We make flying toys for a large retail chain, which reviews its range every spring and drops lines that come back broken.
For next season it wants a palm-sized beginner's quadcopter without a camera, to fly indoors with our existing handset and charging hub.

1. Volume: 200,000 a year, in one version.
2. Size: ready to fly, it fits a pack space of 200 x 185 x 40 mm.
3. Mass and lift: at most 65 g ready to fly. Full thrust is at least 1.4 times the weight at nominal battery voltage, and it still climbs when the battery is nearly flat.
4. Flight time: 7 minutes of hover on a charge.
5. Battery: the user swaps it without tools. The hub charges one 3.7 V lithium cell, through a keyed socket for a 6 x 3 mm plug, with two 1 mm pins 2.54 mm apart.
6. Control: it holds its level and height by itself, and answers our 2.4 GHz handset at 25 m. A power key is reached from above.
7. Looks: the pilot tells front from rear by coloured lights, and the nose looks like a camera drone's. No wires show.
8. Crashes: in level flight, a flat wall must not reach the blades. It survives falls of 1 m onto a hard floor. The user replaces rotors, and whatever takes the knocks, without tools and with a pull under 45 N.
9. A jammed rotor is switched off within half a second.
10. Standards: EN 71-1 and EN 62115, age eight and up.

Our plant has a tool room, presses, printing, spraying, welding and assembly lines. Regular suppliers cover die casting, springs, turned and headed parts, stamping, extrusion, foam and carton cutting, circuit boards, motors, cells and textiles.

# The design

**What the craft must lift**

I start from a budget of 52 g. The pieces come to about 57 g, so lift is sized on 57. Each rotor carries 57/4 = 14.2 g, or 0.14 N, in hover, and about 0.22 N at full throttle. A 1 m fall brings 0.057 x 9.81 x 1 = 0.56 J, often onto one corner.

**Choices that set the layout**

| Choice | Option | Result |
|---|---|---|
| Drive | 67 mm propeller straight on a 7 mm motor | 0.95 mN m / 0.56 mN m per A = 1.7 A; 0.9 x 1.7² = 2.6 W of heat in each 3 g motor. Rejected |
| | 45 mm propeller, direct | Ideal hover power rises by 67/45 = 1.5; 7 minutes become 5. Rejected |
| | 67 mm propeller, geared 2.8:1 | About 0.65 A and 0.4 W of heat. Chosen |
| Guard | Full ring, radius 37 mm | 2π x 37 x 2 x 1.7 mm of nylon is 0.9 g; four rings add about 3 g over short bars. Left out for this mass, but needed before release |
| | Short bar beyond each rotor | Keeps flat walls off. Chosen for now, as the outer part of a ring |
| Battery | Loose pouch on a lead | Light, but a child handles a soft cell and pulls on wires. Rejected |
| | Cartridge from the tail | Costs about 5 g; plugs itself in. Chosen |

The rotors stand 85 mm apart across and 82.6 mm along, which leaves at least 15.6 mm between neighbouring discs. The body splits level at 19.5 mm, through the arms. Separate motor pods would add four pieces and four joints in the load path, so the pods belong to the lower shell. They are also the feet, and the belly hangs 7.3 mm clear. The middle of the cell lies 1 mm behind the rotors' middle.

**One rotor drive, four times**

- Gears: module 0.3, 10 teeth to 28, centres 0.3 x 38/2 = 5.7 mm. Profile shifts of +0.3 and -0.3 strengthen the small pinion and keep the centres.
- Torque: hover needs 0.95 mN m, full throttle 1.5. The motor gives 0.56 x 1.1 A x 2.8 x 0.93 = 1.6 mN m before its own friction, so it is rated at 1.5, with nothing spare. The board's 2 A limit allows a peak of 2.8.
- Speed: (3.7 - 1.1 x 0.9) x 17,000/2.8 = 16,500 rpm, against 15,400 needed. The rest covers losses in switch and wires.
- Teeth: at the peak, 2.8/4.2 = 0.67 N on a face 1.6 mm wide.
- Bearings: the 1.5 mm shaft runs in two bronze bushes, 9.6 mm between centres, both in the lower shell. The fit of the shells therefore cannot bind it. With 0.04 mm of play in bushes 2 mm long, they may lie 0.04/2 x 9.6 = 0.19 mm out of line.
- Lift: the wheel's hub rises 0.4 mm onto a thrust bush in the upper shell. The wheel stays within the pinion's face at both ends of that float.

Clockwise propellers sit front left and rear right, the other hand on the other two corners. Each motor turns against its rotor, so the motors too come in two hands, as two part numbers.

**Materials and what each process asks**

At 200,000 a year, moulds pay for every plastic shape.

| Piece | Material | Process and its demands |
|---|---|---|
| Upper and lower shell | ABS | Moulded, 1.1 mm walls, parted on the seam; 0.6° of draft in the closed pods |
| Nose bezel | ABS | Moulded, lacquered; two windows form its hooks |
| Nose insert, lens | PC | Moulded; gates hidden on the back and on the flange |
| Button | ABS | Moulded, parted under its flange |
| Light cover | PC | Moulded; lamp pocket open below |
| Guard | PA6 | Moulded, one side core for the socket |
| Propellers A, B | PP | Moulded in polished two-plate moulds |
| Pinion / gear wheel | PA6 / acetal | Moulded; unlike plastics in mesh |
| Rotor shaft | Stainless steel 304 | Headed from wire, knurled, ground |
| Flight board | FR4 | Four layers, etched and placed |
| Barometer foam | Foam | Die cut, glued on one side |
| Battery tray, lid | PC-ABS | Moulded, then welded together |

**Crash parts that come off by hand**

Each guard's bar reaches 49 mm from the rotor axis; the blades reach 33.5. The guard slides onto the light cover, and a nylon tongue lets go at some 5 N. The propeller's bore grips the shaft's knurl on three narrow lands only. I estimate a pull of 25 N, between 7 and 39 with moulding scatter. Two screws beside each light cover keep the shells shut against it.

**Cartridge and supply**

The cell is a bought 3.7 V, 400 mAh pouch with a protection circuit. It lies in a welded case that slides on two runners until its plug enters the socket. Two spring catches overlap their keepers by 0.5 mm. With motor friction, board and lamps, hover draws about 3 A and full throttle 4.5 A. Four jammed motors take 4 x 2 = 8 A, against 9 A for the plug and 10 A for the cell.

Also bought are motors, bushes, lamps, switch, barometer, connectors and fourteen 1.4 x 4 screws. The barometer and the inertial chip hold height and level.

**Four leads in each arm**

Two motor leads climb between the can and the pod's wall. Two lamp leads pass under an apron that keeps them off the wheel. Two combs with 1 mm slots hold all four, and they end in one keyed plug, rated 2 A a pole. The antenna is a 31 mm wire, a quarter wave at 2.4 GHz.

**Building it from the bottom up**

Bushes go into the lower shell, then motors with their pinions, light covers with their lamps, and shafts with their wheels. The board is screwed down and the arm plugs pressed in. The nose and button follow, then the upper shell with its thrust bushes and foam, and twelve screws from below. Guards, propellers and cartridge come last. For repair inside, the propellers come off before the upper shell.

**Check against the brief**

1. Volume: met in the choice of processes; one version.
2. Size: met, 176 x 167 x 35 mm over guards and button, in a space of 200 x 185 x 40.
3. Mass: met at about 57 g, or 60 with full rings, of the 65 allowed, though 5 g over my budget. Lift: to be tested. Thrust follows speed squared, so (15,400/12,300)² = 1.57 times the weight; I estimate 1.27 on a nearly flat cell.
4. Flight time: to be tested. 0.4 Ah x 0.9 / 3 A = 0.12 h, or 7.2 minutes, with hardly any reserve.
5. Battery: met for the swap without tools and for the plug's size, 6 x 3 mm with 1 mm contacts 2.54 mm apart. Whether its two cut corners and its polarity suit the hub's socket isn't shown, and must be settled with the hub's drawing.
6. Key on top: met. Level, height and 25 m range: to be tested.
7. Looks: met for lights and nose, with red lamps in front, green behind and a dummy lens. Hidden wires: missed at slits of 0.4 mm beside the guard's tongue, which covers the lamp's leads from below. The tongue must grow from 3 mm to more than the 3.9 at the pocket's mouth, with its barb left at 3. A 4 mm hole and slots in each foot would give a glimpse of the motor's leads, and open vents on top would show parts of the antenna and of the lamps' leads. The feet are therefore closed, the arms have no vents, and the twelve vents on top are blind, 0.35 mm deep. Air reaches the barometer through the 1 mm holes above the nose. Whether motors and board stay cool enough has to be tested.
8. Flat wall: met while the guards keep their shape, with 12 mm to spare at the sides and 8 mm at front and rear; how far they bend in a fast hit is to be tested. Falls: to be tested. Tool-free spares: propellers and guards come off by hand; the pulls on propeller and guard are to be tested. Missed for the feet, which take knocks in a fall but belong to the screwed lower shell; they need push-on caps.
9. Jammed rotor: to be tested. The board is to cut off after 0.3 s at 2 A.
10. Standards: missed for the rotors, which a finger can still reach from the side; the rest is to be tested.

The model does not yet have the full rings needed before release: it still has short guard bars.

Still open:

- The guards do not ring the rotors, so a finger or a chair leg can still reach a blade. Before release, the bars must stay where they are and be closed into full rings that clear the body, and their 3 g must be made up elsewhere, since it would cut hover to 7.2 x (57/60)^1.5 = 6.7 minutes. Still to be worked out are where that mass comes from, and how a ring held only at its outer end stays off the blades in a knock. Rings stay open above and below, so whether a blade can hurt a finger there is the main question for the safety test.
- A propeller at the loose end of the scatter holds with only 7 N, and with less as the PP creeps. Bore and knurl need closer tolerances, and the pull has to be measured again after ageing.
- Gear noise and wear at over 43,000 motor rpm need a life run.
- The board's posts, the fences and catch keepers beside the cartridge, the small ribs in the arms and the upper shell's ribs and bosses keep sharp roots, where a hard fall may start a crack. They must get radii, like the 0.5 mm along the runners.

design.py (build123d, millimetres) builds the pieces and their assembly, and ends with product, the parts list, where each made piece names the folder of its shop programs. Its other words: bodies: what moves as one, the first standing still; joins: how the copies of a body hold; joints: a tree, each at 0 in the pose drawn; after: joints that move first; holds_by: the pair that keeps a setting, or hand, or load; stops: copies that meet at the end of a range; couples: gears, screws, belts and cables; cables: drawn only; order: each copy with the way it comes from, and how far; show: about six seconds of the product at work; comes_out: pulls right out; limbs: a latch, tab or flap that bends as part of its piece; yearly: how many are made in a year; spec: the ratings, loads, sizes and flows of such a product; drives: what moves each axis; balances: it walks, flies, swims or balances. Part 1 of 2:

FILE: design.py
"""Toy quadcopter: two moulded shells, four geared rotors, push-on guards and a cartridge battery."""

import functools
import math
from bisect import bisect

from build123d import *


# ---- Layout. The nose points to -y. An arm's own frame has its x outward and its origin under the rotor.
ROTOR_X, ROTOR_Y, ARM_ANGLE = 42.5, 41.3, 40
CORNERS = {"front left": (1, -1), "rear left": (1, 1), "rear right": (-1, 1), "front right": (-1, -1)}
BLADE_ANGLES = (84, 87, 91, 93)
SEAM_Z, WALL, THIN_WALL, RIB = 19.5, 1.1, 1, 1.1
LIP, LIP_HIGH, LIP_PLAY = 0.55, 0.5, 0.05  # stepped seam
RUN, CRUSH, KNURL_BITE = 0.04, 0.1, 0.1  # on the diameter: play of a ground journal, grip of crush ribs, grip of a knurl
PROP_LANDS, PROP_LAND_W = 3, 0.4  # a propeller's bore grips the knurl only on these, so it goes on and off with some 25 N
SLIP, SNUG, DRAFT = 0.1, 0.05, 0.6  # play a side between mouldings, and where they must not wobble; degrees on ribs and in pockets
ROOT_R, GATE_ROOM = 0.5, 0.6  # inside corners; room for a gate's stub
CRUSH_RIB_R = 0.15  # slim, so that the ribs give before their boss does

# ---- Skin. A row: place along the body, half width, height and fullness above the seam, depth and fullness below it.
NOSE_Y, NOSE_R, NOSE_TILT, TAIL_Y, TAIL_RAKE = -29.7, 11.2, 5, 32, 3
FUSELAGE = [
    (NOSE_Y, NOSE_R, NOSE_R, 2, NOSE_R, 2),
    (-25, 13.2, 12.8, 2.2, 11.9, 2.9),
    (-18, 14.2, 14.1, 2.4, 12.1, 3.8),
    (-8, 14.5, 14.5, 2.6, 12.2, 3.8),
    (4, 14.6, 14.1, 2.6, 12.2, 3.8),
    (16, 14.2, 13, 2.4, 12.1, 3.9),
    (24, 13.7, 12.1, 2.2, 11.9, 4.2),
    (29, 13.3, 11.3, 2.1, 11.5, 4.5),
    (TAIL_Y, 12.6, 10, 2.1, 10.8, 4.6),
]
NACELLE_END, ARM_BLEND = 7, 2.5
ARM = [
    (-45, 5.6, 5.3, 2.3, 5.2, 2.3),
    (-37, 4.6, 4.4, 2.3, 4.2, 2.3),
    (-28, 4, 3.7, 2.3, 3.6, 2.3),
    (-20, 3.8, 3.5, 2.3, 3.3, 2.3),
    (-14, 4.3, 3.7, 2.3, 3.4, 2.4),
    (-9, 5.6, 4.6, 2.5, 3.7, 2.6),
    (-4, 6.7, 5.1, 2.6, 4.1, 2.8),
    (0, 7, 5.2, 2.6, 4.2, 2.8),
    (4, 6.4, 4.8, 2.6, 4, 2.8),
    (NACELLE_END, 5.2, 4, 2.8, 3.5, 3),
]
PANEL_Y, PANEL_L, PANEL_W, PANEL_R, PANEL_RISE, PANEL_FLANK, PANEL_Z = -2.3, 39, 11.8, 5.7, 0.8, 18, 33.8
PANEL_BLEND = 0.8
VENT_L, VENT_W, VENT_PITCH, VENT_X, VENT_Y, BLIND_DEEP = 3.2, 1.4, 5.3, 2.7, 11.2, 0.35
PORT_D, PORTS = 1, [(0, -24.2), (2, -23.4), (3.8, -22.4), (5.4, -21.2), (0, -26), (2, -25.4), (0, -27.8)]  # mirrored about x = 0
BUTTON_Y, BUTTON_D, BUTTON_TOP = -15.2, 8, 35
SCOOP_W, SCOOP = 4, [(19, 32.3), (33, 28.4)]
DOME_D, DOME_Z = 5.6, 25.3

# ---- Rotor drive
MODULE, PINION_TEETH, WHEEL_TEETH, SHIFT = 0.3, 10, 28, 0.3
BACKLASH, DEDENDUM = 0.1, 1.4  # the mesh runs with its centres 0.1 short or long
CENTRES = MODULE * (PINION_TEETH + WHEEL_TEETH) / 2
MOTOR_D, MOTOR_L, MOTOR_Z, MOTOR_SHAFT_D, MOTOR_SHAFT_L = 7, 16, 3, 0.8, 3.6  # 716 coreless motor
MOTOR_KNURL_D, MOTOR_KNURL_L, MOTOR_FLOAT = 0.9, 2.2, 0.2
PINION_Z, PINION_FACE = 19.6, 2.6
WHEEL_Z, WHEEL_FACE, WHEEL_HUB_D, WHEEL_HUB = 20.2, 1.6, 3.8, (19.2, 22.2)  # the rotor floats 0.4 under its thrust bush
SHAFT_D, SHAFT_Z, KNURL_D, SHAFT_COLLAR_D, SHAFT_COLLAR = 1.5, (6.5, 32.3), 1.6, 2.4, 0.6
PROP_SEAT_D, PROP_SEAT_Z = 1.4, 28.3  # a knurl small enough to pass the wheel
BUSH_D, BUSH_L, BUSH_Z, BUSH_PROUD = 2.5, 2, (7, 16.6), 0.2  # both in the lower shell's tube; they may lie 0.19 out of line
THRUST_D, THRUST_BORE, THRUST_Z = 3, 2, 22.6  # takes the lift in the upper shell and stays 0.25 clear of the shaft
SHAFT_HOLE, COLLAR_D, COLLAR_Z = 2.05, 5, 25.6
POD_D, POD_TOP = 10.4, 18  # closed below, so that no lead shows
POD_BORE, POD_FLAT, POD_RIBS, POD_RIB_TOP = 8.2, 3.65, (0, 95, 180, -95), 14.5
LEAD_ANGLE = 14  # a motor's leads climb on both sides of the inboard rib
TUBE_D, TUBE_Z, TUBE_BLEND, TUBE_CORE_D = 5, 1, 1.5, 2.75
HUB_D, HUB_Z, DIMPLE_D, DIMPLE_DEEP = 5.2, (26.2, 34.5), 2.8, 1.2
CAMBER, AEROFOIL = 0.04, [(0, 0.45), (0.05, 0.76), (0.15, 0.88), (0.4, 0.92), (0.7, 0.85), (0.94, 0.74), (1, 0.45)]  # share of the chord, thickness
# A row: radius, leading edge (ahead, height), trailing edge (behind, height).
BLADE = [(1.2, 1.4, 33.2, 1.4, 27.8), (5, 3.8, 33, 5, 27.1), (9, 5.2, 32.8, 6.5, 26.9), (16, 4.5, 32.3, 5.7, 27.8), (24, 3.4, 31.7, 4.8, 29.4), (30, 3, 31.3, 4.3, 30.3), (32.3, 2.8, 31.1, 3, 30.5), (33.4, 2, 31, 0.7, 30.8)]

# ---- Lights and guards
COVER_W, COVER_H, COVER_R, COVER_Z, COVER_END = 7, 5.6, 2, 19.6, 13.4
NECK_W, KEEL_W, NECK_Z, FLANGE, HEEL_X = 4.8, 3.1, (17.4, 21.9), 0.7, 3.6  # the cover's root, clamped between the shells
NECK_X, WHEEL_ROOM_R = NACELLE_END - WALL, 4.9
APRON_R, APRON_END = 2.3, -2.3  # keeps the lamp's leads from the wheel
KEY_W, KEY_H, KEY_Z, KEY_END, KEY_BITE = 8.1, 1.1, 20, 12.4, 0.03  # off centre, so that a guard goes on one way up only
POCKET_X, POCKET_W, POCKET_TOP, LEAD_WAY_Z = (8.4, 12.2), 3.8, 21.3, 18.1  # the lamp's room, open below
LED_W, LED_H, LED_THICK, LED_WINDOW_D, LED_PITCH = 3.5, 2.8, 1.9, 2.4, 2.2  # PLCC-2 lamp
LED_Z = POCKET_TOP - LED_H / 2
RING_W, RING_H, RING_R, RING_END = 9.8, 7.3, 2.7, 8.1
SILL_END, TONGUE_W, TONGUE_THICK, BARB, BARB_RAMP = 8.5, 3, 0.7, 0.35, 25  # the guard's spring catch, under the cover
# A row: place along the guard, half the rails' distance, height of their middle, their width and depth.
RAIL = [(7.6, 4.1, 19.7, 1.5, 3.6), (13, 4.05, 19.9, 1.5, 3.3), (26, 3.3, 20.7, 1.5, 2.5), (33, 2.6, 22.1, 1.6, 2.2), (38, 2.2, 24.6, 1.5, 2.2), (41, 2.5, 27.2, 1.6, 2.2), (43.5, 3.6, 29.2, 1.9, 1.8), (45.5, 5.5, 29.7, 2.5, 1.4), (47.2, 7.2, 29.8, 3.8, 1.3)]
BAR_REACH, BAR_END, BAR_W, BAR_H, BAR_Z = 48, (44.9, 15.8), 2, 1.7, 29.8
BRACE_X, BRACE_ANGLE, BRACE_W, BRACE_H = 28, -28, 1.3, 1.4

# ---- Nose
BEZEL_FRONT_R, BEZEL_DEEP = 9.8, 2.7
BEZEL_WALL, BEZEL_NECK_R, BEZEL_NECK_L, BEZEL_LEDGE_R = 1.2, 7.2, 2.5, 3.4
HOOK, HOOK_ARC, HOOK_ANGLES, NOSE_KEY = 1, 40, (-55, -165), 2
RELIEF_R = 6.4  # sunk under the insert's gate, however the insert is turned
INSERT_R, INSERT_THICK, FACET_RINGS, FACETS = 8.5, 1.2, (5.7, 6.7, 7.7), 30
LENS_R, LENS_RISE, LENS_FLANGE_R = 3.5, 0.9, 4.7

# ---- Screws: thread-forming, 1.4 x 4
SCREW_D, SCREW_L, HEAD_D, PILOT_D, CLEAR_D, BOSS_D = 1.4, 4, 2.7, 1.1, 1.6, 3
ARM_SCREW, BOSS_Z, WELL_D, PILOT_RING, PILOT_RING_Z = (-30, 0, 17.8), 18.8, 2.9, 0.5, 20  # a screw's place: x, y, height of its seat
PILOT_SLOT = 0.4  # each pilot ring is so much longer along its arm: the shells may shrink unlike, and stay centred
END_SCREW, END_BLOCK_X = (4.8, 3.9, 18.3), 3.4  # one on each side of the light cover's neck
END_SCREWS = [(END_SCREW[0], side * END_SCREW[1], END_SCREW[2]) for side in (1, -1)]
SHELL_SCREWS = [ARM_SCREW, *END_SCREWS]

# ---- Wire ways
COMB_X, COMB_SLOT, COMB_Z = (-14, -22), 1, 19.3  # the motor's two leads fill a slot, and wedge the lamp's under them
FENCE_Y, FENCE_THICK, FENCE_FOOT_Z, FENCE_LEAD_IN = (12, 22.5), 1.1, 16.5, 1.5  # guides the cartridge past an arm's mouth, with the leads outside it

# ---- Flight board and power key
BOARD_Z, BOARD_THICK, BOARD_Y, BOARD_W, BOARD_EAR_W, BOARD_CORNER = 23, 0.8, (-26.2, 20.5), 22, 25.4, 1.5
BOARD_TOP = BOARD_Z + BOARD_THICK
POST_X, POST_Y, FRAME_Y = 7, -23.5, 7
BOARD_TAB, NOTCH_W = 1.1, 2.2  # rear tabs on the fences; notches for the hold-downs
PAD_HOLE, ANTENNA_PAD = 0.7, (-2.8, 18.6)
HEADER_X, HEADER_Y, HEADER_W, HEADER_SPAN, HEADER_H, POLE_PITCH = 7.9, 16, 6.6, (-2, 2.5), 1.55, 1.2  # Pico-EZmate, four poles, plugged from above
HEADER_WALL, HEADER_FLOOR, HEADER_GRIP = 0.6, 0.3, 0.03
BAROMETER, BAROMETER_SIZE = (-6.8, -2), (2.5, 2, 0.95)  # BMP280
FOAM_W, FOAM_THICK, FOAM_R, FOAM_SQUEEZE = 5, 3, 0.5, 0.8  # its glue faces the upper shell; its bare side is pressed on the barometer
FOAM_Z = BOARD_TOP + BAROMETER_SIZE[2] - FOAM_SQUEEZE
SWITCH_W, SWITCH_BODY, SWITCH_HIGH, PLUNGER_D, KEY_TRAVEL = 4.5, 3, 7, 2.5, 0.25  # 4.5 mm tactile switch
BUTTON_FLANGE_D, BUTTON_FLANGE_Z, BUTTON_GRIP, BUTTON_PLAY = 9.4, 31.3, 2, 0.3

# ---- Battery cartridge
CELL_W, CELL_L, CELL_H, CELL_Y = 20, 35, 7.5, -16.5  # 752035 pouch cell: room for one 20.5 wide, its tape, and 0.6 to swell
CASE_W, CASE_Z, CASE_Y, CASE_CHAMFER, CASE_TAIL_W, CASE_END = 22.9, (11.5, 21.7), (-21.3, 20.3), 1.2, 17.3, 32.4
CASE_WALL, CASE_FLOOR, CASE_LEAD_IN, DIRECTOR_W, DIRECTOR_H = 1.05, 1, 1, 0.4, 0.3
LID_Z = CASE_Z[1] - CASE_FLOOR
BAY_PLAY, RUNNER_X, KEEPER_Y, STOP_Z, STOP_THICK = 0.2, 5, 21.5, 15.5, 1.4
BAY_X = CASE_W / 2 + BAY_PLAY
HOLD_DOWN_X, HOLD_DOWN_Y, HOLD_DOWN_THICK, HOLD_DOWN_LEAD_IN = 9.7, 10.5, 1.3, 0.7  # four ribs keep the cartridge level with its socket
CATCH_Y, CATCH_END, CATCH_Z, CATCH_BARB, CATCH_SWING = 28.5, 39, (13, 20.4), 0.75, 5.5
CATCH_THICK, CATCH_BARB_HIGH, CATCH_PLAY = 1.2, 3.4, 0.5
GRIP_Y, GRIP_Z, GRIP_PAD, GRIP_RIDGE = 33, 18.5, 1, 0.9  # a finger's pad, with a ridge to pull on
PLUG_W, PLUG_H, PLUG_OUT, PLUG_IN, PLUG_NECK, PIN_D, PIN_PITCH = 6, 3, 3.4, 2.2, 4.6, 1, 2.54
PLUG_Z = LID_Z - PLUG_H / 2
SOCKET_W, SOCKET_L, SOCKET_GAP, SOCKET_LEAD_IN, LEG_Y = 8, 4.5, 0.3, 0.6, -24

MOTOR_WIRE, LAMP_WIRE, CELL_WIRE, ANTENNA_WIRE = 0.5, 0.4, 1, 0.6

ARMS = [Pos(sx * ROTOR_X, sy * ROTOR_Y) * Rot(Z=sy * (ARM_ANGLE if sx > 0 else 180 - ARM_ANGLE)) for sx, sy in CORNERS.values()]
NOSE = Pos(0, NOSE_Y, SEAM_Z) * Rot(X=90 + NOSE_TILT)
HEADERS = [Pos(sx * HEADER_X, sy * HEADER_Y, BOARD_TOP) * Rot(Z=90 - sx * 90) for sx, sy in CORNERS.values()]
UP = (Align.CENTER, Align.CENTER, Align.MIN)
DOWN = (Align.CENTER, Align.CENTER, Align.MAX)


# ---------------------------------------------------------------- Sculpted bodies
def between(rows, x):
    """The row at x, on curves that pass through the given rows and never overshoot them."""
    rates = [[(v - u) / (b[0] - a[0]) for u, v in zip(a, b)] for a, b in zip(rows, rows[1:])]
    slopes = [rates[0], *([2 * p * q / (p + q) if p * q > 0 else 0 for p, q in zip(a, b)] for a, b in zip(rates, rates[1:])), rates[-1]]
    k = min(max(bisect([row[0] for row in rows], x) - 1, 0), len(rows) - 2)
    step = rows[k + 1][0] - rows[k][0]
    t = (x - rows[k][0]) / step
    return [(1 - t) ** 2 * ((1 + 2 * t) * a + t * step * p) + t * t * ((3 - 2 * t) * b + (t - 1) * step * q) for a, b, p, q in zip(rows[k], rows[k + 1], slopes[k], slopes[k + 1])]


def slope(degrees):
    return math.tan(math.radians(degrees))


def stations(start, end, count):
    """Places for a loft's sections, closer toward its ends."""
    steps = [k / (count - 1) for k in range(count)]
    return [start + (end - start) * (t + (1 - math.cos(math.pi * t)) / 2) / 2 for t in steps]


def oval(half, high, full, side):
    """A section for the shell on that side. Its widest line lies past the seam, which gives the rim its draft."""
    past = high * 0.022 ** (1 / (full - 1))
    high += past
    half /= (1 - (past / high) ** full) ** (1 / full)
    points = []
    for angle in range(0, 360, 15):
        s, c = math.sin(math.radians(angle)), math.cos(math.radians(angle))
        r = (abs(s) ** full + abs(c) ** full) ** (-1 / full)
        points.append((0, half * r * s, -side * (past + high * r * c)))
    return Wire([Edge.make_spline(points, periodic=True, parameters=list(range(len(points) + 1)))])


def sculpted(rows, side, inset, rakes):
    """A loft along x through the rows, that far inside the skin; its end faces lean by the rakes."""
    sections, start, end = [], rows[0][0] + inset, rows[-1][0] - inset
    column = 2 if side > 0 else 4
    for x in stations(start, end, 20):
        row, ahead = between(rows, x), between(rows, x + 0.1)
        half, high = (row[i] - inset * math.hypot(1, (ahead[i] - row[i]) / 0.1) for i in (1, column))
        rake = rakes[0] + (rakes[1] - rakes[0]) * (x - start) / (end - start)
        sections.append(oval(half, high, row[column + 1], side).moved(Pos(x, 0, SEAM_Z) * Rot(Y=rake)))
    return Solid.make_loft(sections)


@functools.cache
def fuselage(side, inset):
    return sculpted(FUSELAGE, side, inset, (-NOSE_TILT, -side * TAIL_RAKE)).rotate(Axis.Z, 90)


@functools.cache
def hull(side, inset):
    """Fuselage and arms, blended, for the upper (1) or lower (-1) shell."""
    with BuildPart() as body:
        add(fuselage(side, inset))
        with Locations(*ARMS):
            add(sculpted(ARM, side, inset, (0, -side)))
        roots = [e for e in body.edges() if e.is_closed and 9 < abs(e.center().X) < 17]
        fillet(roots, ARM_BLEND + inset)
    return body.part


@functools.cache
def canopy(inset):
    """The upper hull with its raised panel and the scoop in its tail."""
    with BuildPart() as panel:
        below = 4
        grow = below * math.tan(math.radians(PANEL_FLANK)) - inset * 0.8
        with BuildSketch(Plane.XY.offset(PANEL_Z - below)), Locations((0, PANEL_Y)):
            RectangleRounded(PANEL_W + 2 * grow, PANEL_L + 2 * grow, PANEL_R + grow)
        extrude(amount=below + 2, taper=PANEL_FLANK)
        add(fuselage(1, inset).moved(Pos(Z=PANEL_RISE)), mode=Mode.INTERSECT)
    with BuildPart() as body:
        add(hull(1, inset))
        add(panel.part)
        if not inset:
            fillet(body.edges(Select.NEW), PANEL_BLEND)
        with BuildSketch(Plane.YZ):
            Polygon(*[(y, z - inset) for y, z in SCOOP], (SCOOP[1][0], SCOOP[0][1] + 0.5), align=None)
        extrude(amount=SCOOP_W / 2 + inset, both=True, mode=Mode.SUBTRACT)
    return body.part


def seam_band(inset, high, end):
    """What lies that far inside the skin, just above the seam, out to end on each arm."""
    with BuildPart() as band:
        with Locations((0, 0, SEAM_Z)):
            Box(4 * ROTOR_X, 4 * ROTOR_Y, high, align=UP)
        with Locations(*ARMS), Locations((end + NACELLE_END, 0, SEAM_Z)):
            Box(2 * NACELLE_END, 20, 4, mode=Mode.SUBTRACT)
        add(hull(1, inset), mode=Mode.INTERSECT)
    return band.part


def vent_places():
    """Three staggered rows of four, all blind, so that no wire shows."""
    middle = [(0, VENT_Y - k * VENT_PITCH) for k in range(4)]
    sides = [(x, VENT_Y - (k + 0.5) * VENT_PITCH) for x in (-VENT_X, VENT_X) for k in range(4)]
    return middle + sides


def blind_vents(deep):
    with BuildPart() as pockets:
        with BuildSketch(Plane.XY.offset(PANEL_Z - 3)), Locations(*vent_places()):
            SlotOverall(VENT_L, VENT_W, rotation=90)
        extrude(amount=5)
        add(fuselage(1, 0).moved(Pos(Z=PANEL_RISE - deep)), mode=Mode.SUBTRACT)
    return pockets.part


def bay():
    """The cartridge's way through the tail and the frames, drafted from the seam."""
    half, low, high = BAY_X, CASE_Z[0], CASE_Z[1] + BAY_PLAY
    with BuildPart() as way:
        with BuildSketch(Plane.XZ.offset(-CASE_Y[0])):
            right = [(half - CASE_CHAMFER - 0.1, low - BAY_PLAY), (half - 0.1, low + CASE_CHAMFER - BAY_PLAY), (half, SEAM_Z), (half, high)]
            Polygon(*right, *[(-x, z) for x, z in reversed(right)], align=None)
        extrude(amount=CASE_Y[0] - CATCH_END)
    return way.part


def cover_root(play, start, end):
    """The light cover's neck from start to end: a vee below the seam, and a flange above and below behind the nacelle's end wall."""
    with BuildPart() as root:
        for flange, stop in ((0, end), (FLANGE, NECK_X)):
            half, keel, top = NECK_W / 2 + play, KEEL_W / 2 + play, NECK_Z[1] + flange + play
            right = [(keel, NECK_Z[0]), (half, SEAM_Z), (half, top)]
            if flange:
                right.insert(0, (keel, NECK_Z[0] - flange))
            with BuildSketch(Plane.YZ.offset(start)) as section:
                Polygon(*right, *[(-y, z) for y, z in reversed(right)], align=None)
                fillet(section.vertices().group_by(Axis.Y)[-1], 0.6)
            extrude(amount=stop - start)
    return root.part


def cover_seat(play):
    """The light cover's room in a nacelle's end."""
    return cover_root(play, APRON_R + 0.2, NACELLE_END + 0.5)


def nose_hole():
    with BuildPart() as hole:
        with Locations(NOSE):
            Cylinder(BEZEL_NECK_R + SLIP, 5)
    return hole.part


def crush_seat(d, length, mouth):
    """A drafted bore, open below (-1) or above (1), that grips a round part on four straight ribs, which give as it is pressed in."""
    flare = mouth * length / 2 * math.tan(math.radians(DRAFT))
    with BuildPart() as seat:
        Cone(d / 2 + SNUG - flare, d / 2 + SNUG + flare, length, align=UP)
        with PolarLocations((d - CRUSH) / 2 + CRUSH_RIB_R, 4, start_angle=45):
            Cylinder(CRUSH_RIB_R, length, align=UP, mode=Mode.SUBTRACT)
    return seat.part


def pod_bore():
    """The motor's room, flattened beside the rotor's tube. The leads climb between its wall and the can."""
    with BuildPart() as bore:
        with BuildSketch(Plane.XY.offset(WALL)), Locations((-CENTRES, 0)):
            Circle(POD_BORE / 2)
            with Locations((POD_FLAT + 1, 0)):
                Rectangle(2, POD_BORE, mode=Mode.SUBTRACT)
        extrude(amount=POD_TOP + 0.6 - WALL, taper=-DRAFT)
    return bore.part


def screw_wells():
    with BuildPart() as wells:
        with Locations(*SHELL_SCREWS):
            Cylinder(WELL_D / 2, 3, align=DOWN)
    return wells.part


# ---------------------------------------------------------------- Airframe
def make_upper_shell():
    with BuildPart() as hold_down:
        with BuildSketch():
            Rectangle(6, HOLD_DOWN_THICK)
        extrude(amount=10, taper=-DRAFT)
        chamfer(hold_down.edges().group_by(Axis.Z)[0].sort_by(Axis.Y)[-1], HOLD_DOWN_LEAD_IN)
    with BuildPart() as end_block:  # takes the two screws beside the light cover
        with BuildSketch(Plane.XY.offset(SEAM_Z - 1)):
            with Locations((END_BLOCK_X, 0)):
                Rectangle(NACELLE_END, 2 * NACELLE_END, align=(Align.MIN, Align.CENTER))
            Circle(WHEEL_ROOM_R, mode=Mode.SUBTRACT)
        extrude(amount=7)
    with BuildPart() as room:
        add(canopy(WALL))
        with BuildSketch(Plane.XY.offset(SEAM_Z - 12)), Locations((0, NOSE_Y + WALL - 3.15)):  # nose wall
            Rectangle(3 * NOSE_R, 6)
        extrude(amount=26, taper=-0.8, mode=Mode.SUBTRACT)
        with BuildSketch(Plane.XY.offset(CASE_Z[1] + BAY_PLAY)), Locations((0, KEEPER_Y)):  # holds the cartridge down
            Rectangle(CASE_TAIL_W - 2, RIB)
        extrude(amount=12, taper=-DRAFT, mode=Mode.SUBTRACT)
        with BuildSketch(Plane.XY.offset(BOARD_TOP)), Locations(*[(s * (BOARD_W / 2 + 2), FRAME_Y) for s in (1, -1)]):  # board clamps
            Rectangle(4, RIB)
        extrude(amount=8, taper=-DRAFT, mode=Mode.SUBTRACT)
        with Locations(*[(s * (HOLD_DOWN_X + 3), y, CASE_Z[1] + BAY_PLAY) for s in (1, -1) for y in (HOLD_DOWN_Y, -HOLD_DOWN_Y)]):
            add(hold_down.part, mode=Mode.SUBTRACT)
        with BuildSketch(Plane.XY.offset(FOAM_Z + FOAM_THICK)), Locations(BAROMETER):  # carries the foam
            Rectangle(FOAM_W, RIB)
            Rectangle(RIB, FOAM_W)
        extrude(amount=7, taper=-DRAFT, mode=Mode.SUBTRACT)
        with Locations(*ARMS):
            add(end_block.part, mode=Mode.SUBTRACT)
    with BuildPart() as bosses:
        with Locations((0, 0, THRUST_Z + BUSH_PROUD)):  # rotor collar
            Cylinder(COLLAR_D / 2, COLLAR_Z - THRUST_Z - BUSH_PROUD, align=UP)
        fillet(bosses.edges().filter_by(GeomType.CIRCLE).sort_by(Axis.Z)[-1], 0.5)
        with BuildSketch(Plane.XZ):  # dome over the pinion
            with BuildLine():
                edge, rim = DOME_D / 2 - CENTRES, DOME_Z - 1.8
                ThreePointArc((-CENTRES, DOME_Z), (edge - 1.2, DOME_Z - 0.45), (edge, rim + 0.1))
                Polyline((edge, rim + 0.1), (edge, rim), (-CENTRES, rim), (-CENTRES, DOME_Z))
            make_face()
        revolve(axis=Axis((-CENTRES, 0, 0), (0, 0, 1)))
        with Locations((ARM_SCREW[0], 0, BOSS_Z)):
            Cone(BOSS_D / 2, BOSS_D / 2 + 0.07, 3.9, align=UP)
        chamfer(bosses.edges().sort_by(Axis.Z)[0], 0.25)
        with Locations((-CENTRES - MOTOR_D / 2 + 0.7, 0, MOTOR_Z + MOTOR_L + MOTOR_FLOAT)):  # lip over the motor
            Cone(0.6, 0.7, 4.4, align=UP)
    with BuildPart() as holes:
        with Locations((0, 0, THRUST_Z)):
            add(crush_seat(THRUST_D, BUSH_L, -1))
            Cone(THRUST_D / 2 + 0.4, THRUST_D / 2 - CRUSH, 0.55, align=UP)
            Cylinder(SHAFT_HOLE / 2 + SLIP, 4, align=UP)
        for (x, y, seat), face in zip(SHELL_SCREWS, (BOSS_Z, SEAM_Z, SEAM_Z)):
            floor = seat + SCREW_L + 0.6
            with BuildSketch(Plane(Pos(x, y) * Plane.XZ.location)):
                Polygon((0, face), (CLEAR_D / 2, face), (PILOT_D / 2, face + 0.3), (PILOT_D / 2, floor - 0.8), (0.25, floor), (0, floor), align=None)
            revolve(axis=Axis((x, y, 0), (0, 0, 1)))
        add(cover_seat(SLIP))
    with BuildPart() as shell:
        add(canopy(0))
        split(bisect_by=Plane.XY.offset(SEAM_Z), keep=Keep.TOP)
        add(room.part, mode=Mode.SUBTRACT)
        add(seam_band(LIP - LIP_PLAY, LIP_HIGH + 0.1, END_BLOCK_X - 0.4), mode=Mode.SUBTRACT)
        with Locations(*ARMS):
            add(bosses.part)
            add(holes.part, mode=Mode.SUBTRACT)
        with BuildSketch(Plane.XY.offset(BUTTON_FLANGE_Z - 3)):
            with Locations(*{(s * x, y) for x, y in PORTS for s in (1, -1)}):
                Circle(PORT_D / 2)
            with Locations((0, BUTTON_Y)):
                Circle(BUTTON_D / 2 + BUTTON_PLAY)
        extrude(amount=8, mode=Mode.SUBTRACT)
        add([blind_vents(BLIND_DEEP), nose_hole(), bay()], mode=Mode.SUBTRACT)
    return shell.part


def runners():
    """Two ribs that carry the cartridge, and the wall that stops it short of its socket."""
    foot, hanging = SEAM_Z - 13, (Align.CENTER, Align.MAX)
    with BuildPart() as ribs:
        with BuildSketch(Plane.XZ.offset(-CASE_Y[0])), Locations((RUNNER_X, CASE_Z[0]), (-RUNNER_X, CASE_Z[0])):
            Trapezoid(RIB + 2 * (CASE_Z[0] - foot) * slope(DRAFT), CASE_Z[0] - foot, 90 - DRAFT, align=hanging)
        extrude(amount=CASE_Y[0] - CATCH_Y)
        fillet([e for e in ribs.edges().group_by(Axis.Y)[-1] if e.length > 2 * RIB], 0.4)
        with BuildSketch(Plane.YZ), Locations((CATCH_Y, CASE_Z[0])):  # lead-in
            RegularPolygon(0.6, 4)
        extrude(amount=POST_X, both=True, mode=Mode.SUBTRACT)
        with BuildSketch(Plane.YZ), Locations((CASE_Y[0] + (LID_Z - STOP_Z) * slope(DRAFT) - STOP_THICK / 2, STOP_Z)):
            Trapezoid(STOP_THICK + 2 * (STOP_Z - foot) * slope(DRAFT), STOP_Z - foot, 90 - DRAFT, align=hanging)
        extrude(amount=POST_X, both=True)
        fillet([e for e in ribs.edges() if abs(e.center().X) > POST_X - SLIP and e.length > 2 * STOP_THICK], 0.4)
    return ribs.part


def belly_room():
    """The lower shell's hollow, rounded at nose and tail and along the roots of its runners and frames."""
    with BuildPart() as frames:  # round the cartridge
        with BuildSketch(Plane.YZ), Locations((FRAME_Y, SEAM_Z), (-FRAME_Y, SEAM_Z)):
            Trapezoid(RIB + 0.1 + 2 * SEAM_Z * slope(DRAFT), 2 * SEAM_Z, 90 - DRAFT)
        extrude(amount=2 * NOSE_R, both=True)
    with BuildPart() as room:
        add(hull(-1, WALL))
        fillet([e for end in room.faces().filter_by(GeomType.PLANE) if abs(end.center().X) < WALL for e in end.edges()], ROOT_R)
        add([runners(), frames.part], mode=Mode.SUBTRACT)
        roots = [e for e in room.edges(Select.NEW) if e.geom_type != GeomType.LINE]
        crossings = [e for e in room.edges().filter_by(GeomType.LINE) if abs(abs(e.center().X) - RUNNER_X) < RIB and e.center().Z < CASE_Z[0] - ROOT_R and e.center().Y < CASE_Y[1]]
        fillet(roots + crossings, ROOT_R)
    return room.part


def make_lower_shell():
    with BuildPart() as arm_ribs:
        with BuildSketch(Plane.XY.offset(COMB_Z)), Locations(*[(x, 0) for x in COMB_X]):
            Rectangle(THIN_WALL, 2 * NACELLE_END)
            Rectangle(THIN_WALL, COMB_SLOT, mode=Mode.SUBTRACT)
        extrude(amount=-4)
        with BuildSketch(Plane.XY.offset(BOSS_Z)), Locations(ARM_SCREW[:2]):  # the leads cross this floor outside the pilot ring
            SlotOverall(8, WELL_D + 2 * THIN_WALL, rotation=90)
        extrude(amount=-4)
        with BuildSketch(Plane.XY.offset(SEAM_Z + 1)):  # the light cover's seat, between two screws
            with Locations((HEEL_X, 0)):
                Rectangle(NACELLE_END, 2 * NACELLE_END, align=(Align.MIN, Align.CENTER))
            with Locations(*[screw[:2] for screw in END_SCREWS]):
                Circle(WELL_D / 2 + THIN_WALL - SLIP)
        extrude(amount=-6)
    with BuildPart() as ribs:
        with BuildSketch(Plane.XY.offset(SEAM_Z - 0.2)):
            with Locations(*[(s * (CASE_W / 2 + 1.8), CATCH_Y + CATCH_PLAY + 3) for s in (1, -1)]):  # the catches' keepers
                Rectangle(4, 6)
        extrude(amount=-14, taper=-DRAFT)
        with BuildSketch(Plane.XY.offset(FENCE_FOOT_Z)), GridLocations(2 * BAY_X + 4, sum(FENCE_Y), 2, 2):  # tie the fences to the hull
            Rectangle(3, FENCE_Y[1] - FENCE_Y[0] - 0.4)
        extrude(amount=-8, taper=-DRAFT)
        add(bay(), mode=Mode.SUBTRACT)
        with Locations(*ARMS):
            add(arm_ribs.part)
    with BuildPart() as fences:
        (near, far), lead = FENCE_Y, FENCE_LEAD_IN
        fence = [(BAY_X, near + lead), (BAY_X + 0.4, near), (BAY_X + FENCE_THICK, near), (BAY_X + FENCE_THICK, far), (BAY_X + 0.4, far), (BAY_X, far - lead)]
        with BuildSketch(Plane.XY.offset(BOARD_Z)):
            for sx, sy in CORNERS.values():
                Polygon(*[(sx * x, sy * y) for x, y in fence][::sx * sy], align=None)
        extrude(amount=SEAM_Z - 11 - BOARD_Z, taper=-DRAFT)
        with BuildSketch(Plane.XY.offset(CASE_Z[1])):  # only under the board's tabs do they keep their full height
            Rectangle(3 * BAY_X, 3 * far)
            with Locations((0, BOARD_Y[1] - RIB / 2)):
                Rectangle(3 * BAY_X, RIB, mode=Mode.SUBTRACT)
        extrude(amount=2, mode=Mode.SUBTRACT)
    with BuildPart() as posts:  # carry the board
        add(fences.part)
        with BuildSketch(Plane.XY.offset(BOARD_Z)), Locations((POST_X, POST_Y), (-POST_X, POST_Y)):
            Circle(BOSS_D / 2)
        extrude(amount=SEAM_Z - 11 - BOARD_Z, taper=-DRAFT)
        add(fuselage(-1, LIP), mode=Mode.INTERSECT)
        ear = BAY_X + 0.8
        with BuildSketch(Plane.XY.offset(BOARD_Z)), GridLocations(2 * ear, 2 * FRAME_Y, 2, 2):
            Rectangle(1.4, RIB)
        extrude(amount=SEAM_Z - 1 - BOARD_Z, taper=-DRAFT)
    with BuildPart() as pod:
        with Locations((-CENTRES, 0)):
            Cone(POD_D / 2, POD_D / 2 + 0.2, POD_TOP, align=UP)
        with Locations((0, 0, TUBE_Z)):
            Cone(TUBE_D / 2, TUBE_D / 2 + 0.25, POD_TOP - TUBE_Z - 0.5, align=UP)
        fillet([e for e in pod.edges().filter_by(GeomType.BSPLINE) if e.length > POD_D], TUBE_BLEND)
        fillet(pod.edges().filter_by(GeomType.CIRCLE).sort_by(Axis.Z)[0], 0.9)
    with BuildPart() as bosses:
        with Locations((0, 0, BUSH_Z[1] + BUSH_L - BUSH_PROUD)):
            Cone(BUSH_D / 2 + WALL + 0.05, BUSH_D / 2 + WALL, 2.6, align=DOWN)
        with BuildSketch(Plane.XY.offset(BOSS_Z)), Locations(ARM_SCREW[:2]):  # pilot ring: locates the upper shell's boss across the arm, and keeps the leads from under it
            SlotCenterToCenter(PILOT_SLOT, BOSS_D + 2 * (SNUG + PILOT_RING))
            SlotCenterToCenter(PILOT_SLOT, BOSS_D + 2 * SNUG, mode=Mode.SUBTRACT)
        extrude(amount=PILOT_RING_Z - BOSS_Z)
    with BuildPart() as holes:
        add([pod_bore(), screw_wells(), cover_seat(0)])
        for z, mouth in zip(BUSH_Z, (-1, 1)):  # the lower bush goes in from below, the upper one from above
            with Locations((0, 0, z)):
                add(crush_seat(BUSH_D, BUSH_L, mouth))
        with Locations((0, 0, BUSH_Z[0])):
            Cone(TUBE_CORE_D / 2 + 0.07, TUBE_CORE_D / 2, BUSH_Z[0], align=DOWN)
            Cone(TUBE_CORE_D / 2, BUSH_D / 2 - CRUSH, 0.4, align=UP)
            Cone(SHAFT_HOLE / 2, SHAFT_HOLE / 2 + 0.09, BUSH_Z[1] - BUSH_Z[0], align=UP)
        with Locations((0, 0, BUSH_Z[1] + BUSH_L)):
            Cone(BUSH_D / 2 - CRUSH, BUSH_D / 2 + 0.4, 0.55, align=DOWN)
        with Locations(*SHELL_SCREWS):
            Cylinder(CLEAR_D / 2, 2, align=UP)
    with BuildPart() as grips:  # straight crush ribs that grip the can, with a step that it stands on
        seat = (MOTOR_D - CRUSH) / 2
        for angle in POD_RIBS:
            place, back = Pos(-CENTRES, 0) * Rot(Z=angle), (POD_BORE / 2 if angle else POD_FLAT) + 0.3
            for z, face, land in ((WALL / 2, seat, 0.5), (POD_RIB_TOP, seat, 0.1), (POD_RIB_TOP + 1.5, back - 0.1, 0.05)):
                with BuildSketch(place * Pos(Z=z)):
                    Polygon((face, -land / 2), (back, -land / 2 - 0.5), (back, land / 2 + 0.5), (face, land / 2), align=None)
            loft(ruled=True)
            if angle != 180:  # the leads pass there
                with BuildSketch(place * Pos((seat - 1 + back) / 2, 0, MOTOR_Z)):
                    Rectangle(back - seat + 0.9, RIB + 0.2)
                extrude(amount=WALL / 2 - MOTOR_Z, taper=-1)
    with BuildPart() as shell:
        add(hull(-1, 0))
        split(bisect_by=Plane.XY.offset(SEAM_Z), keep=Keep.BOTTOM)
        add(seam_band(LIP + LIP_PLAY, LIP_HIGH, END_BLOCK_X - 1.2))
        with Locations(*ARMS):
            add(pod.part)
        add([nose_hole(), bay().cut(runners())], mode=Mode.SUBTRACT)
        add(belly_room().cut(ribs.part), mode=Mode.SUBTRACT)
        add(posts.part)
        with Locations(*ARMS):
            add(bosses.part)
            add(holes.part, mode=Mode.SUBTRACT)
            add(grips.part)
        with Locations((POST_X, POST_Y, BOARD_Z), (-POST_X, POST_Y, BOARD_Z)):
            Cone(PILOT_D / 2 - 0.05, PILOT_D / 2, SCREW_L, align=DOWN, mode=Mode.SUBTRACT)
            Cone(PILOT_D / 2, CLEAR_D / 2, 0.3, align=DOWN, mode=Mode.SUBTRACT)
        with Locations(NOSE * Pos(0, -BEZEL_NECK_R)):  # clocks the bezel
            Box(NOSE_KEY + 2 * SLIP, 2 * HOOK, 3, mode=Mode.SUBTRACT)
    return shell.part


def make_light_cover():
    with BuildPart() as cover:
        with BuildSketch(Plane.YZ.offset(NACELLE_END)), Locations((0, COVER_Z)):
            RectangleRounded(COVER_W, COVER_H, COVER_R)
        extrude(amount=COVER_END - NACELLE_END)
        fillet(cover.faces().sort_by(Axis.X)[-1].edges(), 0.9)
        with BuildPart() as keys:
            with Locations((NACELLE_END, 0, KEY_Z)):
                Box(KEY_END - NACELLE_END, KEY_W, KEY_H, align=(Align.MIN, Align.CENTER, Align.CENTER))
            chamfer(keys.faces().sort_by(Axis.X)[-1].edges(), 0.3)
        add(cover_root(0, HEEL_X, NACELLE_END))
        with Locations((0, 0, SEAM_Z)):
            Box(2 * WHEEL_ROOM_R, 2 * NECK_W, 4, align=UP, mode=Mode.SUBTRACT)
        with BuildSketch(Plane.XY.offset(SEAM_Z)):  # apron under the wheel
            Circle(WHEEL_ROOM_R - 0.2)
            Circle(APRON_R, mode=Mode.SUBTRACT)
            with Locations(*[screw[:2] for screw in END_SCREWS]):
                Circle(WELL_D / 2 + THIN_WALL, mode=Mode.SUBTRACT)
            with Locations((APRON_END - 2, 0), (HEEL_X + 2.1, 0)):
                Rectangle(4, 2 * WHEEL_ROOM_R, mode=Mode.SUBTRACT)
            with Locations((-CENTRES, 0)):
                Circle(POD_BORE / 2 + 0.3, mode=Mode.SUBTRACT)
        extrude(amount=-THIN_WALL)
        # Crush ribs: the upper shell presses those on the neck, and the guard those on the keys
        neck, key = SLIP + CRUSH / 2 - CRUSH_RIB_R, KEY_Z + KEY_H / 2 + SLIP + KEY_BITE - CRUSH_RIB_R
        for start, length, y, z in ((WHEEL_ROOM_R, NECK_X - WHEEL_ROOM_R, KEEL_W / 2, NECK_Z[1] + FLANGE + neck), (NECK_X, WALL, KEEL_W / 2, NECK_Z[1] + neck),
                                    (NACELLE_END, 1, KEY_W / 2 - 0.28, key), (KEY_END - 1.4, 1, KEY_W / 2 - 0.28, key)):
            with BuildSketch(Plane.YZ.offset(start)), Locations((y, z), (-y, z)):
                Circle(CRUSH_RIB_R)
            extrude(amount=length)
        with BuildSketch(Plane.XZ), Locations((NECK_X, NECK_Z[0] - FLANGE), (NECK_X, NECK_Z[1] + FLANGE + CRUSH_RIB_R / 2)):  # the flange's lead-in
            RegularPolygon(0.25, 4)
        extrude(amount=NECK_W / 2, both=True, mode=Mode.SUBTRACT)
        with BuildSketch(Plane.XY.offset(POCKET_TOP)), Locations((sum(POCKET_X) / 2, 0)):
            RectangleRounded(POCKET_X[1] - POCKET_X[0], POCKET_W, 0.3)
        extrude(amount=-COVER_H, taper=-DRAFT, mode=Mode.SUBTRACT)
        with Locations((APRON_R, 0, LEAD_WAY_Z)):
            Box(POCKET_X[0] + 0.5 - APRON_R, COMB_SLOT, 2, align=(Align.MIN, Align.CENTER, Align.MAX), mode=Mode.SUBTRACT)
    return cover.part


def guard_socket(start):
    """The light cover's room in the guard. The keys bear on their flanks and undersides without play."""
    with BuildPart() as socket:
        with BuildSketch(Plane.YZ.offset(start)):
            with Locations((0, COVER_Z)):
                RectangleRounded(COVER_W + 2 * SNUG, COVER_H + 2 * SNUG, COVER_R + SNUG)
            with Locations((0, KEY_Z + SLIP / 2)):
                Rectangle(KEY_W, KEY_H + SLIP)
        extrude(amount=COVER_END - 0.3 - start)
    return socket.part


def make_guard():
    with BuildPart() as guard:
        with BuildSketch(Plane.XY.offset(BAR_Z - BAR_H / 2)):
            with BuildLine(mode=Mode.PRIVATE) as arc:
                ThreePointArc((BAR_END[0], -BAR_END[1]), (BAR_REACH, 0), BAR_END)
            SlotArc(arc.line.edge(), BAR_W)
        extrude(amount=BAR_H)
        fillet(guard.edges().filter_by(Plane.XY), 0.5)
        for side in (1, -1):
            for x in stations(RAIL[0][0], RAIL[-1][0], 24):
                _, y, z, width, depth = between(RAIL, x)
                with BuildSketch(Plane.YZ.offset(x)), Locations((side * y, z)):
                    RectangleRounded(width, depth, 0.4)
            loft()
        _, y, z, _, _ = between(RAIL, BRACE_X)
        with Locations(Pos(BRACE_X, 0, z) * Rot(Y=-9) * Rot(Z=BRACE_ANGLE)):
            Box(BRACE_W, 2 * y / math.cos(math.radians(BRACE_ANGLE)) - 0.3, BRACE_H)
        with BuildSketch(Plane.YZ.offset(NACELLE_END)), Locations((0, COVER_Z)):
            RectangleRounded(RING_W, RING_H, RING_R)
        extrude(amount=RING_END - NACELLE_END)
        with BuildSketch(Plane.YZ.offset(RING_END)), Locations((0, COVER_Z)):  # the ring is longer below the rails
            RectangleRounded(RING_W, RING_H, RING_R)
            Rectangle(RING_W, RING_H, align=(Align.CENTER, Align.MIN), mode=Mode.SUBTRACT)
        extrude(amount=SILL_END - RING_END)
        add(guard_socket(NACELLE_END - 1), mode=Mode.SUBTRACT)
        with BuildSketch(Plane.XZ):  # a spring tongue; its barb enters the lamp's pocket, and its 45 degree back lets go at a pull of some 5 N
            top, back, high = COVER_Z - COVER_H / 2 - SNUG, POCKET_X[1] + 2 * SNUG, BARB + SNUG
            peak, ramp = back - high - 0.3, high / math.tan(math.radians(BARB_RAMP))
            Polygon((RING_END, top - TONGUE_THICK), (back, top - TONGUE_THICK), (back, top), (back - high, top + high), (peak, top + high), (peak - ramp, top), (RING_END, top), align=None)
        extrude(amount=TONGUE_W / 2, both=True)
    return guard.part


# ---------------------------------------------------------------- Rotor drive
def blade_point(radius, share, hand):
    """On the camber line, that share of the chord behind the leading edge. Hand 1 turns anticlockwise."""
    _, ahead, lead_z, behind, trail_z = between(BLADE, radius)
    chord = ahead + behind
    return Vector(radius, hand * (ahead - share * chord), lead_z + (trail_z - lead_z) * share + 4 * CAMBER * chord * share * (1 - share))


def blade(hand):
    sections, shares = [], [share for share, _ in AEROFOIL]
    for radius in stations(BLADE[0][0], BLADE[-1][0], 20):
        _, ahead, lead_z, behind, trail_z = between(BLADE, radius)
        steep = math.hypot(1, (lead_z - trail_z) / (ahead + behind))
        top, bottom = ([blade_point(radius, share, hand) + Vector(0, 0, side * thick * steep / 2) for share, thick in AEROFOIL] for side in (1, -1))
        sections.append(Wire([Edge.make_spline(top, parameters=shares), Edge.make_line(top[-1], bottom[-1]), Edge.make_spline(bottom, parameters=shares), Edge.make_line(bottom[0], top[0])]))
    return Solid.make_loft(sections)


def propeller(hand):
    with BuildPart() as prop:
        with Locations((0, 0, HUB_Z[0])):
            Cone(HUB_D / 2, HUB_D / 2 - 0.08, HUB_Z[1] - HUB_Z[0], align=UP)
        fillet(prop.edges().sort_by(Axis.Z)[-1], 0.6)
        with PolarLocations(0, 2):
            add(blade(hand))
        with Locations((0, 0, HUB_Z[1])):
            Cone(DIMPLE_D / 2 - 0.2, DIMPLE_D / 2, DIMPLE_DEEP, align=DOWN, mode=Mode.SUBTRACT)
        pilot, bore = SHAFT_D / 2 + SNUG, (PROP_SEAT_D - KNURL_BITE) / 2
        with BuildSketch(Plane.XZ):  # the bore's mouth, its pilot and the lead-in to its lands
            Polygon((0, HUB_Z[0]), (pilot + 0.3, HUB_Z[0]), (pilot, HUB_Z[0] + 0.4), (pilot, PROP_SEAT_Z), (bore - SNUG, PROP_SEAT_Z + 0.5), (0, PROP_SEAT_Z + 0.5), align=None)
        revolve(axis=Axis.Z, mode=Mode.SUBTRACT)
        with BuildSketch(Plane.XY.offset(PROP_SEAT_Z)):  # a blind seat: its floor stops the hub clear of the collar
            Circle(PROP_SEAT_D / 2 + SNUG)
            with PolarLocations(bore, PROP_LANDS):
                Rectangle(PROP_LAND_W, PROP_LAND_W, mode=Mode.SUBTRACT)
            Circle(bore)
        extrude(amount=SHAFT_Z[1] - PROP_SEAT_Z, mode=Mode.SUBTRACT)
    return prop.part


def make_propeller_a():
    return propeller(-1)


def make_propeller_b():
    return propeller(1)


def gear_outline(teeth, shift, addendum):
    """Involute teeth of 20 degrees, the first one on +x."""
    pressure = math.radians(20)
    pitch = MODULE * teeth / 2
    base, root, tip = pitch * math.cos(pressure), pitch - MODULE * (DEDENDUM - shift), pitch + MODULE * (addendum + shift)
    thick = MODULE * (math.pi / 2 + 2 * shift * math.tan(pressure)) - BACKLASH / 2

    def flank(radius, tooth, side):
        roll = math.acos(min(base / radius, 1))
        angle = 2 * math.pi * tooth / teeth + side * (thick / (2 * pitch) + math.tan(pressure) - pressure - math.tan(roll) + roll)
        return radius * math.cos(angle), radius * math.sin(angle)

    foot = max(base, root)
    with BuildSketch() as outline:
        with BuildLine():
            for k in range(teeth):
                for side in (-1, 1):
                    ThreePointArc(*[flank(r, k, side) for r in (foot, (foot + tip) / 2, tip)])
                    if root < foot:
                        Line(flank(root, k, side), flank(foot, k, side))
                Line(flank(tip, k, -1), flank(tip, k, 1))
                Line(flank(root, k, 1), flank(root, k + 1, -1))
        make_face()
    return outline.sketch


def make_pinion():
    with BuildPart() as pinion:
        extrude(Plane.XY.offset(PINION_Z) * gear_outline(PINION_TEETH, SHIFT, 0.85), amount=PINION_FACE, dir=(0, 0, 1))
        with Locations((0, 0, PINION_Z)):
            Cylinder((MOTOR_KNURL_D - KNURL_BITE) / 2, PINION_FACE, align=UP, mode=Mode.SUBTRACT)
            Cone(MOTOR_KNURL_D / 2 + 0.1, (MOTOR_KNURL_D - KNURL_BITE) / 2, 0.3, align=UP, mode=Mode.SUBTRACT)
    return pinion.part


def make_wheel():
    with BuildPart() as wheel:
        extrude(Plane.XY.offset(WHEEL_Z) * gear_outline(WHEEL_TEETH, -SHIFT, 1), amount=WHEEL_FACE, dir=(0, 0, 1))
        with Locations((0, 0, WHEEL_HUB[0])):
            Cylinder(WHEEL_HUB_D / 2, WHEEL_HUB[1] - WHEEL_HUB[0], align=UP)
            Cylinder((KNURL_D - KNURL_BITE) / 2, WHEEL_HUB[1] - WHEEL_HUB[0], align=UP, mode=Mode.SUBTRACT)
            Cone(KNURL_D / 2 + 0.15, (KNURL_D - KNURL_BITE) / 2, 0.3, align=UP, mode=Mode.SUBTRACT)
    return wheel.part

def shaft_profile(stock=0):
    """Radius and height: journal, collar on the upper bush, the wheel's knurl, shank, the propeller's knurl. stock: left on the journals for grinding."""
    r, tip, low, high, seat = SHAFT_D / 2 + stock, PROP_SEAT_D / 2, *SHAFT_Z, WHEEL_HUB[0]
    return [(0, low), (SHAFT_D / 2 - 0.2, low), (r, low + 0.3), (r, seat - SHAFT_COLLAR), (SHAFT_COLLAR_D / 2, seat - SHAFT_COLLAR), (SHAFT_COLLAR_D / 2, seat), (KNURL_D / 2, seat),
            (KNURL_D / 2, WHEEL_HUB[1] - 0.6), (r, WHEEL_HUB[1] - 0.4), (r, PROP_SEAT_Z - 0.3), (tip, PROP_SEAT_Z), (tip, high - 0.3), (tip - 0.15, high), (0, high)]


def make_rotor_shaft():
    with BuildPart() as shaft:
        with BuildSketch(Plane.XZ):
            Polygon(*shaft_profile(), align=None)
        revolve(axis=Axis.Z)
    return shaft.part


def make_bush():
    with BuildPart() as bush:
        Cylinder(BUSH_D / 2, BUSH_L, align=UP)
        Hole((SHAFT_D + RUN) / 2)
    return bush.part


def make_thrust_bush():
    with BuildPart() as bush:
        Cylinder(THRUST_D / 2, BUSH_L, align=UP)
        Hole(THRUST_BORE / 2)
    return bush.part


def make_motor_can():
    with BuildPart() as can:
        Cylinder(MOTOR_D / 2, MOTOR_L, align=UP)
        chamfer(can.edges().filter_by(GeomType.CIRCLE), 0.2)
        with Locations((0, 0, MOTOR_L)):
            Hole((MOTOR_SHAFT_D + RUN) / 2, MOTOR_L - 2)
    return can.part


def make_motor_shaft():
    with BuildPart() as shaft:
        with Locations((0, 0, 2)):
            Cylinder(MOTOR_SHAFT_D / 2, MOTOR_L - 2 + MOTOR_SHAFT_L, align=UP)
        chamfer(shaft.edges().sort_by(Axis.Z)[-1], 0.1)
        with Locations((0, 0, PINION_Z - MOTOR_Z + PINION_FACE / 2)):
            Cylinder(MOTOR_KNURL_D / 2, MOTOR_KNURL_L)
    return shaft.part


def make_lamp():
    with BuildPart() as lamp:
        Box(LED_H, LED_W, LED_THICK, align=DOWN)
        Cylinder(LED_WINDOW_D / 2, 0.1, align=DOWN, mode=Mode.SUBTRACT)
        with Locations((0, 0, -LED_THICK)), GridLocations(1, LED_PITCH, 1, 2):  # the leads' solder joints
            Box(1.6, 0.8, 0.5, align=DOWN)
    return lamp.part


# ---------------------------------------------------------------- Nose and power key
def hook_sectors(inner, outer, low, high):
    with BuildPart() as sectors:
        for angle in HOOK_ANGLES:
            with BuildSketch(Plane.XZ.rotated((0, 0, angle))), Locations((inner, low)):
                Rectangle(outer - inner, high - low, align=Align.MIN)
            revolve(axis=Axis.Z, revolution_arc=HOOK_ARC)
    return sectors.part


def make_nose_bezel():
    neck = BEZEL_NECK_L
    with BuildPart() as bezel:
        with BuildSketch(Plane.XZ) as section:
            Polygon((BEZEL_LEDGE_R, 0), (BEZEL_LEDGE_R, -BEZEL_WALL), (BEZEL_NECK_R - BEZEL_WALL, -BEZEL_WALL), (BEZEL_NECK_R - BEZEL_WALL, -neck), (BEZEL_NECK_R, -neck),
                    (BEZEL_NECK_R, 0), (NOSE_R, 0), (NOSE_R - 0.05, 0.5), (BEZEL_FRONT_R, BEZEL_DEEP), (INSERT_R + 0.2, BEZEL_DEEP), (INSERT_R + SLIP, BEZEL_WALL),
                    (RELIEF_R, BEZEL_WALL), (RELIEF_R, BEZEL_WALL - GATE_ROOM), (LENS_FLANGE_R + SLIP, BEZEL_WALL - GATE_ROOM), (LENS_FLANGE_R + SLIP, 0), align=None)  # the ledge takes a knock on the lens
            fillet(section.vertices().group_by(Axis.Y)[-1], 0.4)
        revolve(axis=Axis.Z)
        add(hook_sectors(BEZEL_NECK_R, BEZEL_NECK_R + HOOK, -neck, BEZEL_WALL - neck))
        add(hook_sectors(BEZEL_NECK_R, BEZEL_NECK_R + HOOK + 0.1, 0, BEZEL_WALL), mode=Mode.SUBTRACT)  # the hooks are moulded through these
        with Locations((0, -BEZEL_NECK_R - HOOK / 2 + 0.3)):
            Box(NOSE_KEY, HOOK + 0.4, BEZEL_WALL, align=DOWN)
    return bezel.part


def make_nose_insert():
    with BuildPart() as insert:
        Cylinder(INSERT_R, INSERT_THICK, align=UP)
        with Locations((0, 0, INSERT_THICK)):
            CounterSinkHole(LENS_R + SLIP, LENS_R + 0.6)
            for k, radius in enumerate(FACET_RINGS):
                with PolarLocations(radius, FACETS, start_angle=k * 180 / FACETS):
                    Cone(0.05, 0.46, 0.13, align=DOWN, mode=Mode.SUBTRACT)
    return insert.part


def make_lens():
    with BuildPart() as lens:
        with BuildSketch(Plane.XZ):
            with BuildLine():
                flange, rim = LENS_FLANGE_R, INSERT_THICK - 0.3
                Polyline((0, 0), (LENS_R - 1.2, 0), (LENS_R - 1, -BEZEL_WALL), (flange, -BEZEL_WALL), (flange, -SLIP), (LENS_R, -SLIP), (LENS_R, rim))
                TangentArc((0, rim + LENS_RISE), (LENS_R, rim), tangent=(1, 0))
                Line((0, rim + LENS_RISE), (0, 0))
            make_face()
        revolve(axis=Axis.Z)
        split(bisect_by=Plane.YZ.offset(LENS_FLANGE_R - GATE_ROOM), keep=Keep.BOTTOM)  # a flat for the gate
    return lens.part


def make_button():
    plunger_top = BOARD_TOP + SWITCH_HIGH
    r, stem, roof, foot = BUTTON_D / 2, PLUNGER_D / 2 + SNUG + THIN_WALL, BUTTON_TOP - 1.3, plunger_top - BUTTON_GRIP
    bore = PLUNGER_D / 2 - CRUSH
    with BuildPart() as button:
        with BuildSketch(Plane.XZ):
            with BuildLine():
                Polyline((0, BUTTON_TOP), (0, roof), (bore - 0.4, roof), (bore - 0.35, plunger_top), (bore, plunger_top), (bore, foot + 0.4), (bore + 0.4, foot), (stem, foot), (stem + 0.1, roof),
                         (r - THIN_WALL - 0.05, roof), (r - THIN_WALL, BUTTON_FLANGE_Z), (BUTTON_FLANGE_D / 2, BUTTON_FLANGE_Z), (BUTTON_FLANGE_D / 2, BUTTON_FLANGE_Z + THIN_WALL), (r, BUTTON_FLANGE_Z + THIN_WALL),
                         (r, BUTTON_TOP - 0.5), (r - 0.3, BUTTON_TOP - 0.25))
                TangentArc((0, BUTTON_TOP), (r - 0.3, BUTTON_TOP - 0.25), tangent=(1, 0))
            make_face()
        revolve(axis=Axis.Z)
        with Locations((0, 0, foot)):
            add(crush_seat(PLUNGER_D, BUTTON_GRIP, -1), mode=Mode.SUBTRACT)
        with Locations((0, 0, BUTTON_TOP - 0.35)), PolarLocations(2.2, 3, start_angle=-135, angular_range=135):
            Cone(0.2, 0.4, 0.4, align=UP, mode=Mode.SUBTRACT)
    return button.part


def make_switch_body():
    with BuildPart() as body:
        Box(SWITCH_W, SWITCH_W, SWITCH_BODY, align=UP)
        with GridLocations(SWITCH_W + 1.4, 3, 2, 2):
            Box(1.4, 0.7, 0.3, align=UP)
        with Locations((0, 0, SWITCH_BODY)):
            Hole(PLUNGER_D / 2 + 0.03, 2 + KEY_TRAVEL)
    return body.part


def make_switch_plunger():
    with BuildPart() as plunger:
        with Locations((0, 0, SWITCH_HIGH)):
            Cylinder(PLUNGER_D / 2, SWITCH_HIGH - SWITCH_BODY + 2, align=DOWN)
    return plunger.part


# ---------------------------------------------------------------- Electrics
def board_outline(inset=0):
    """Corner points, anticlockwise; the ears lie on the lower shell's frames, the tabs on its fences, and the hold-downs pass through the notches."""
    x, front, rear, c = BOARD_W / 2 - inset, BOARD_Y[0] + inset, BOARD_Y[1] - inset, BOARD_CORNER
    ear, root, near, far = BOARD_EAR_W / 2 - inset, HOLD_DOWN_X - 0.4 - inset, HOLD_DOWN_Y - NOTCH_W / 2 - inset, HOLD_DOWN_Y + NOTCH_W / 2 + inset
    notch = [(ear, near), (root + 0.4, near), (root, near + 0.4), (root, far - 0.4), (root + 0.4, far), (x, far)]
    tab = [(x, rear)] if inset else [(x, rear - RIB - BOARD_TAB), (x + BOARD_TAB, rear - RIB), (x + BOARD_TAB, rear)]
    right = [(x - c, front), (x, front + c), *[(px, -py) for px, py in reversed(notch)], *notch, *tab]
    return right + [(-px, py) for px, py in reversed(right)]


def make_flight_board():
    with BuildPart() as board:
        with BuildSketch():
            Polygon(*board_outline(), align=None)
        extrude(amount=BOARD_THICK)
        with Locations((POST_X, POST_Y), (-POST_X, POST_Y)):
            Hole(CLEAR_D / 2)
        with Locations((PIN_PITCH / 2, LEG_Y), (-PIN_PITCH / 2, LEG_Y)):
            Hole(PIN_D / 2 + 0.1)
        with Locations(ANTENNA_PAD):
            Hole(PAD_HOLE / 2)
    return board.part


def arm_plug_body(grip):
    """An arm's plug in its socket's frame, with x toward the leads. One cut corner keys it."""
    (back, front), wall = HEADER_SPAN, HEADER_WALL
    with BuildPart() as body:
        with BuildSketch(Plane.XY.offset(HEADER_FLOOR)) as plan:
            with Locations(((back + front) / 2, 0)):
                Rectangle(front - back - 2 * wall, HEADER_W - 2 * wall + grip)
            chamfer(plan.vertices().group_by(Axis.X)[0].sort_by(Axis.Y)[0], 0.7)
            with Locations((front - wall, 0)):
                Rectangle(2 * wall, 3.7 * POLE_PITCH)
        extrude(amount=HEADER_H - HEADER_FLOOR)
    return body.part


def make_arm_socket():
    with BuildPart() as socket:
        with Locations((sum(HEADER_SPAN) / 2, 0)):
            Box(HEADER_SPAN[1] - HEADER_SPAN[0], HEADER_W, HEADER_H, align=UP)
        add(arm_plug_body(0), mode=Mode.SUBTRACT)
    return socket.part


def make_arm_plug():
    with BuildPart() as plug:
        add(arm_plug_body(HEADER_GRIP))
        chamfer(plug.edges().group_by(Axis.Z)[0], 0.2)
    return plug.part


def make_barometer():
    with BuildPart() as chip:
        Box(*BAROMETER_SIZE, align=UP)
        with Locations((0.6, 0.4, BAROMETER_SIZE[2])):  # its pressure port
            Hole(0.15, 0.3)
    return chip.part


def make_barometer_foam():
    with BuildPart() as foam:
        with BuildSketch():
            RectangleRounded(FOAM_W, FOAM_W, FOAM_R)
        extrude(amount=FOAM_THICK)
    return foam.part


def plug_section(play):
    """Two cut corners key the plug."""
    with BuildSketch() as section:
        with Locations((0, PLUG_Z)):
            Rectangle(PLUG_W + 2 * play, PLUG_H + 2 * play)
        chamfer(section.vertices().group_by(Axis.Y)[-1], 0.8)
    return section.sketch
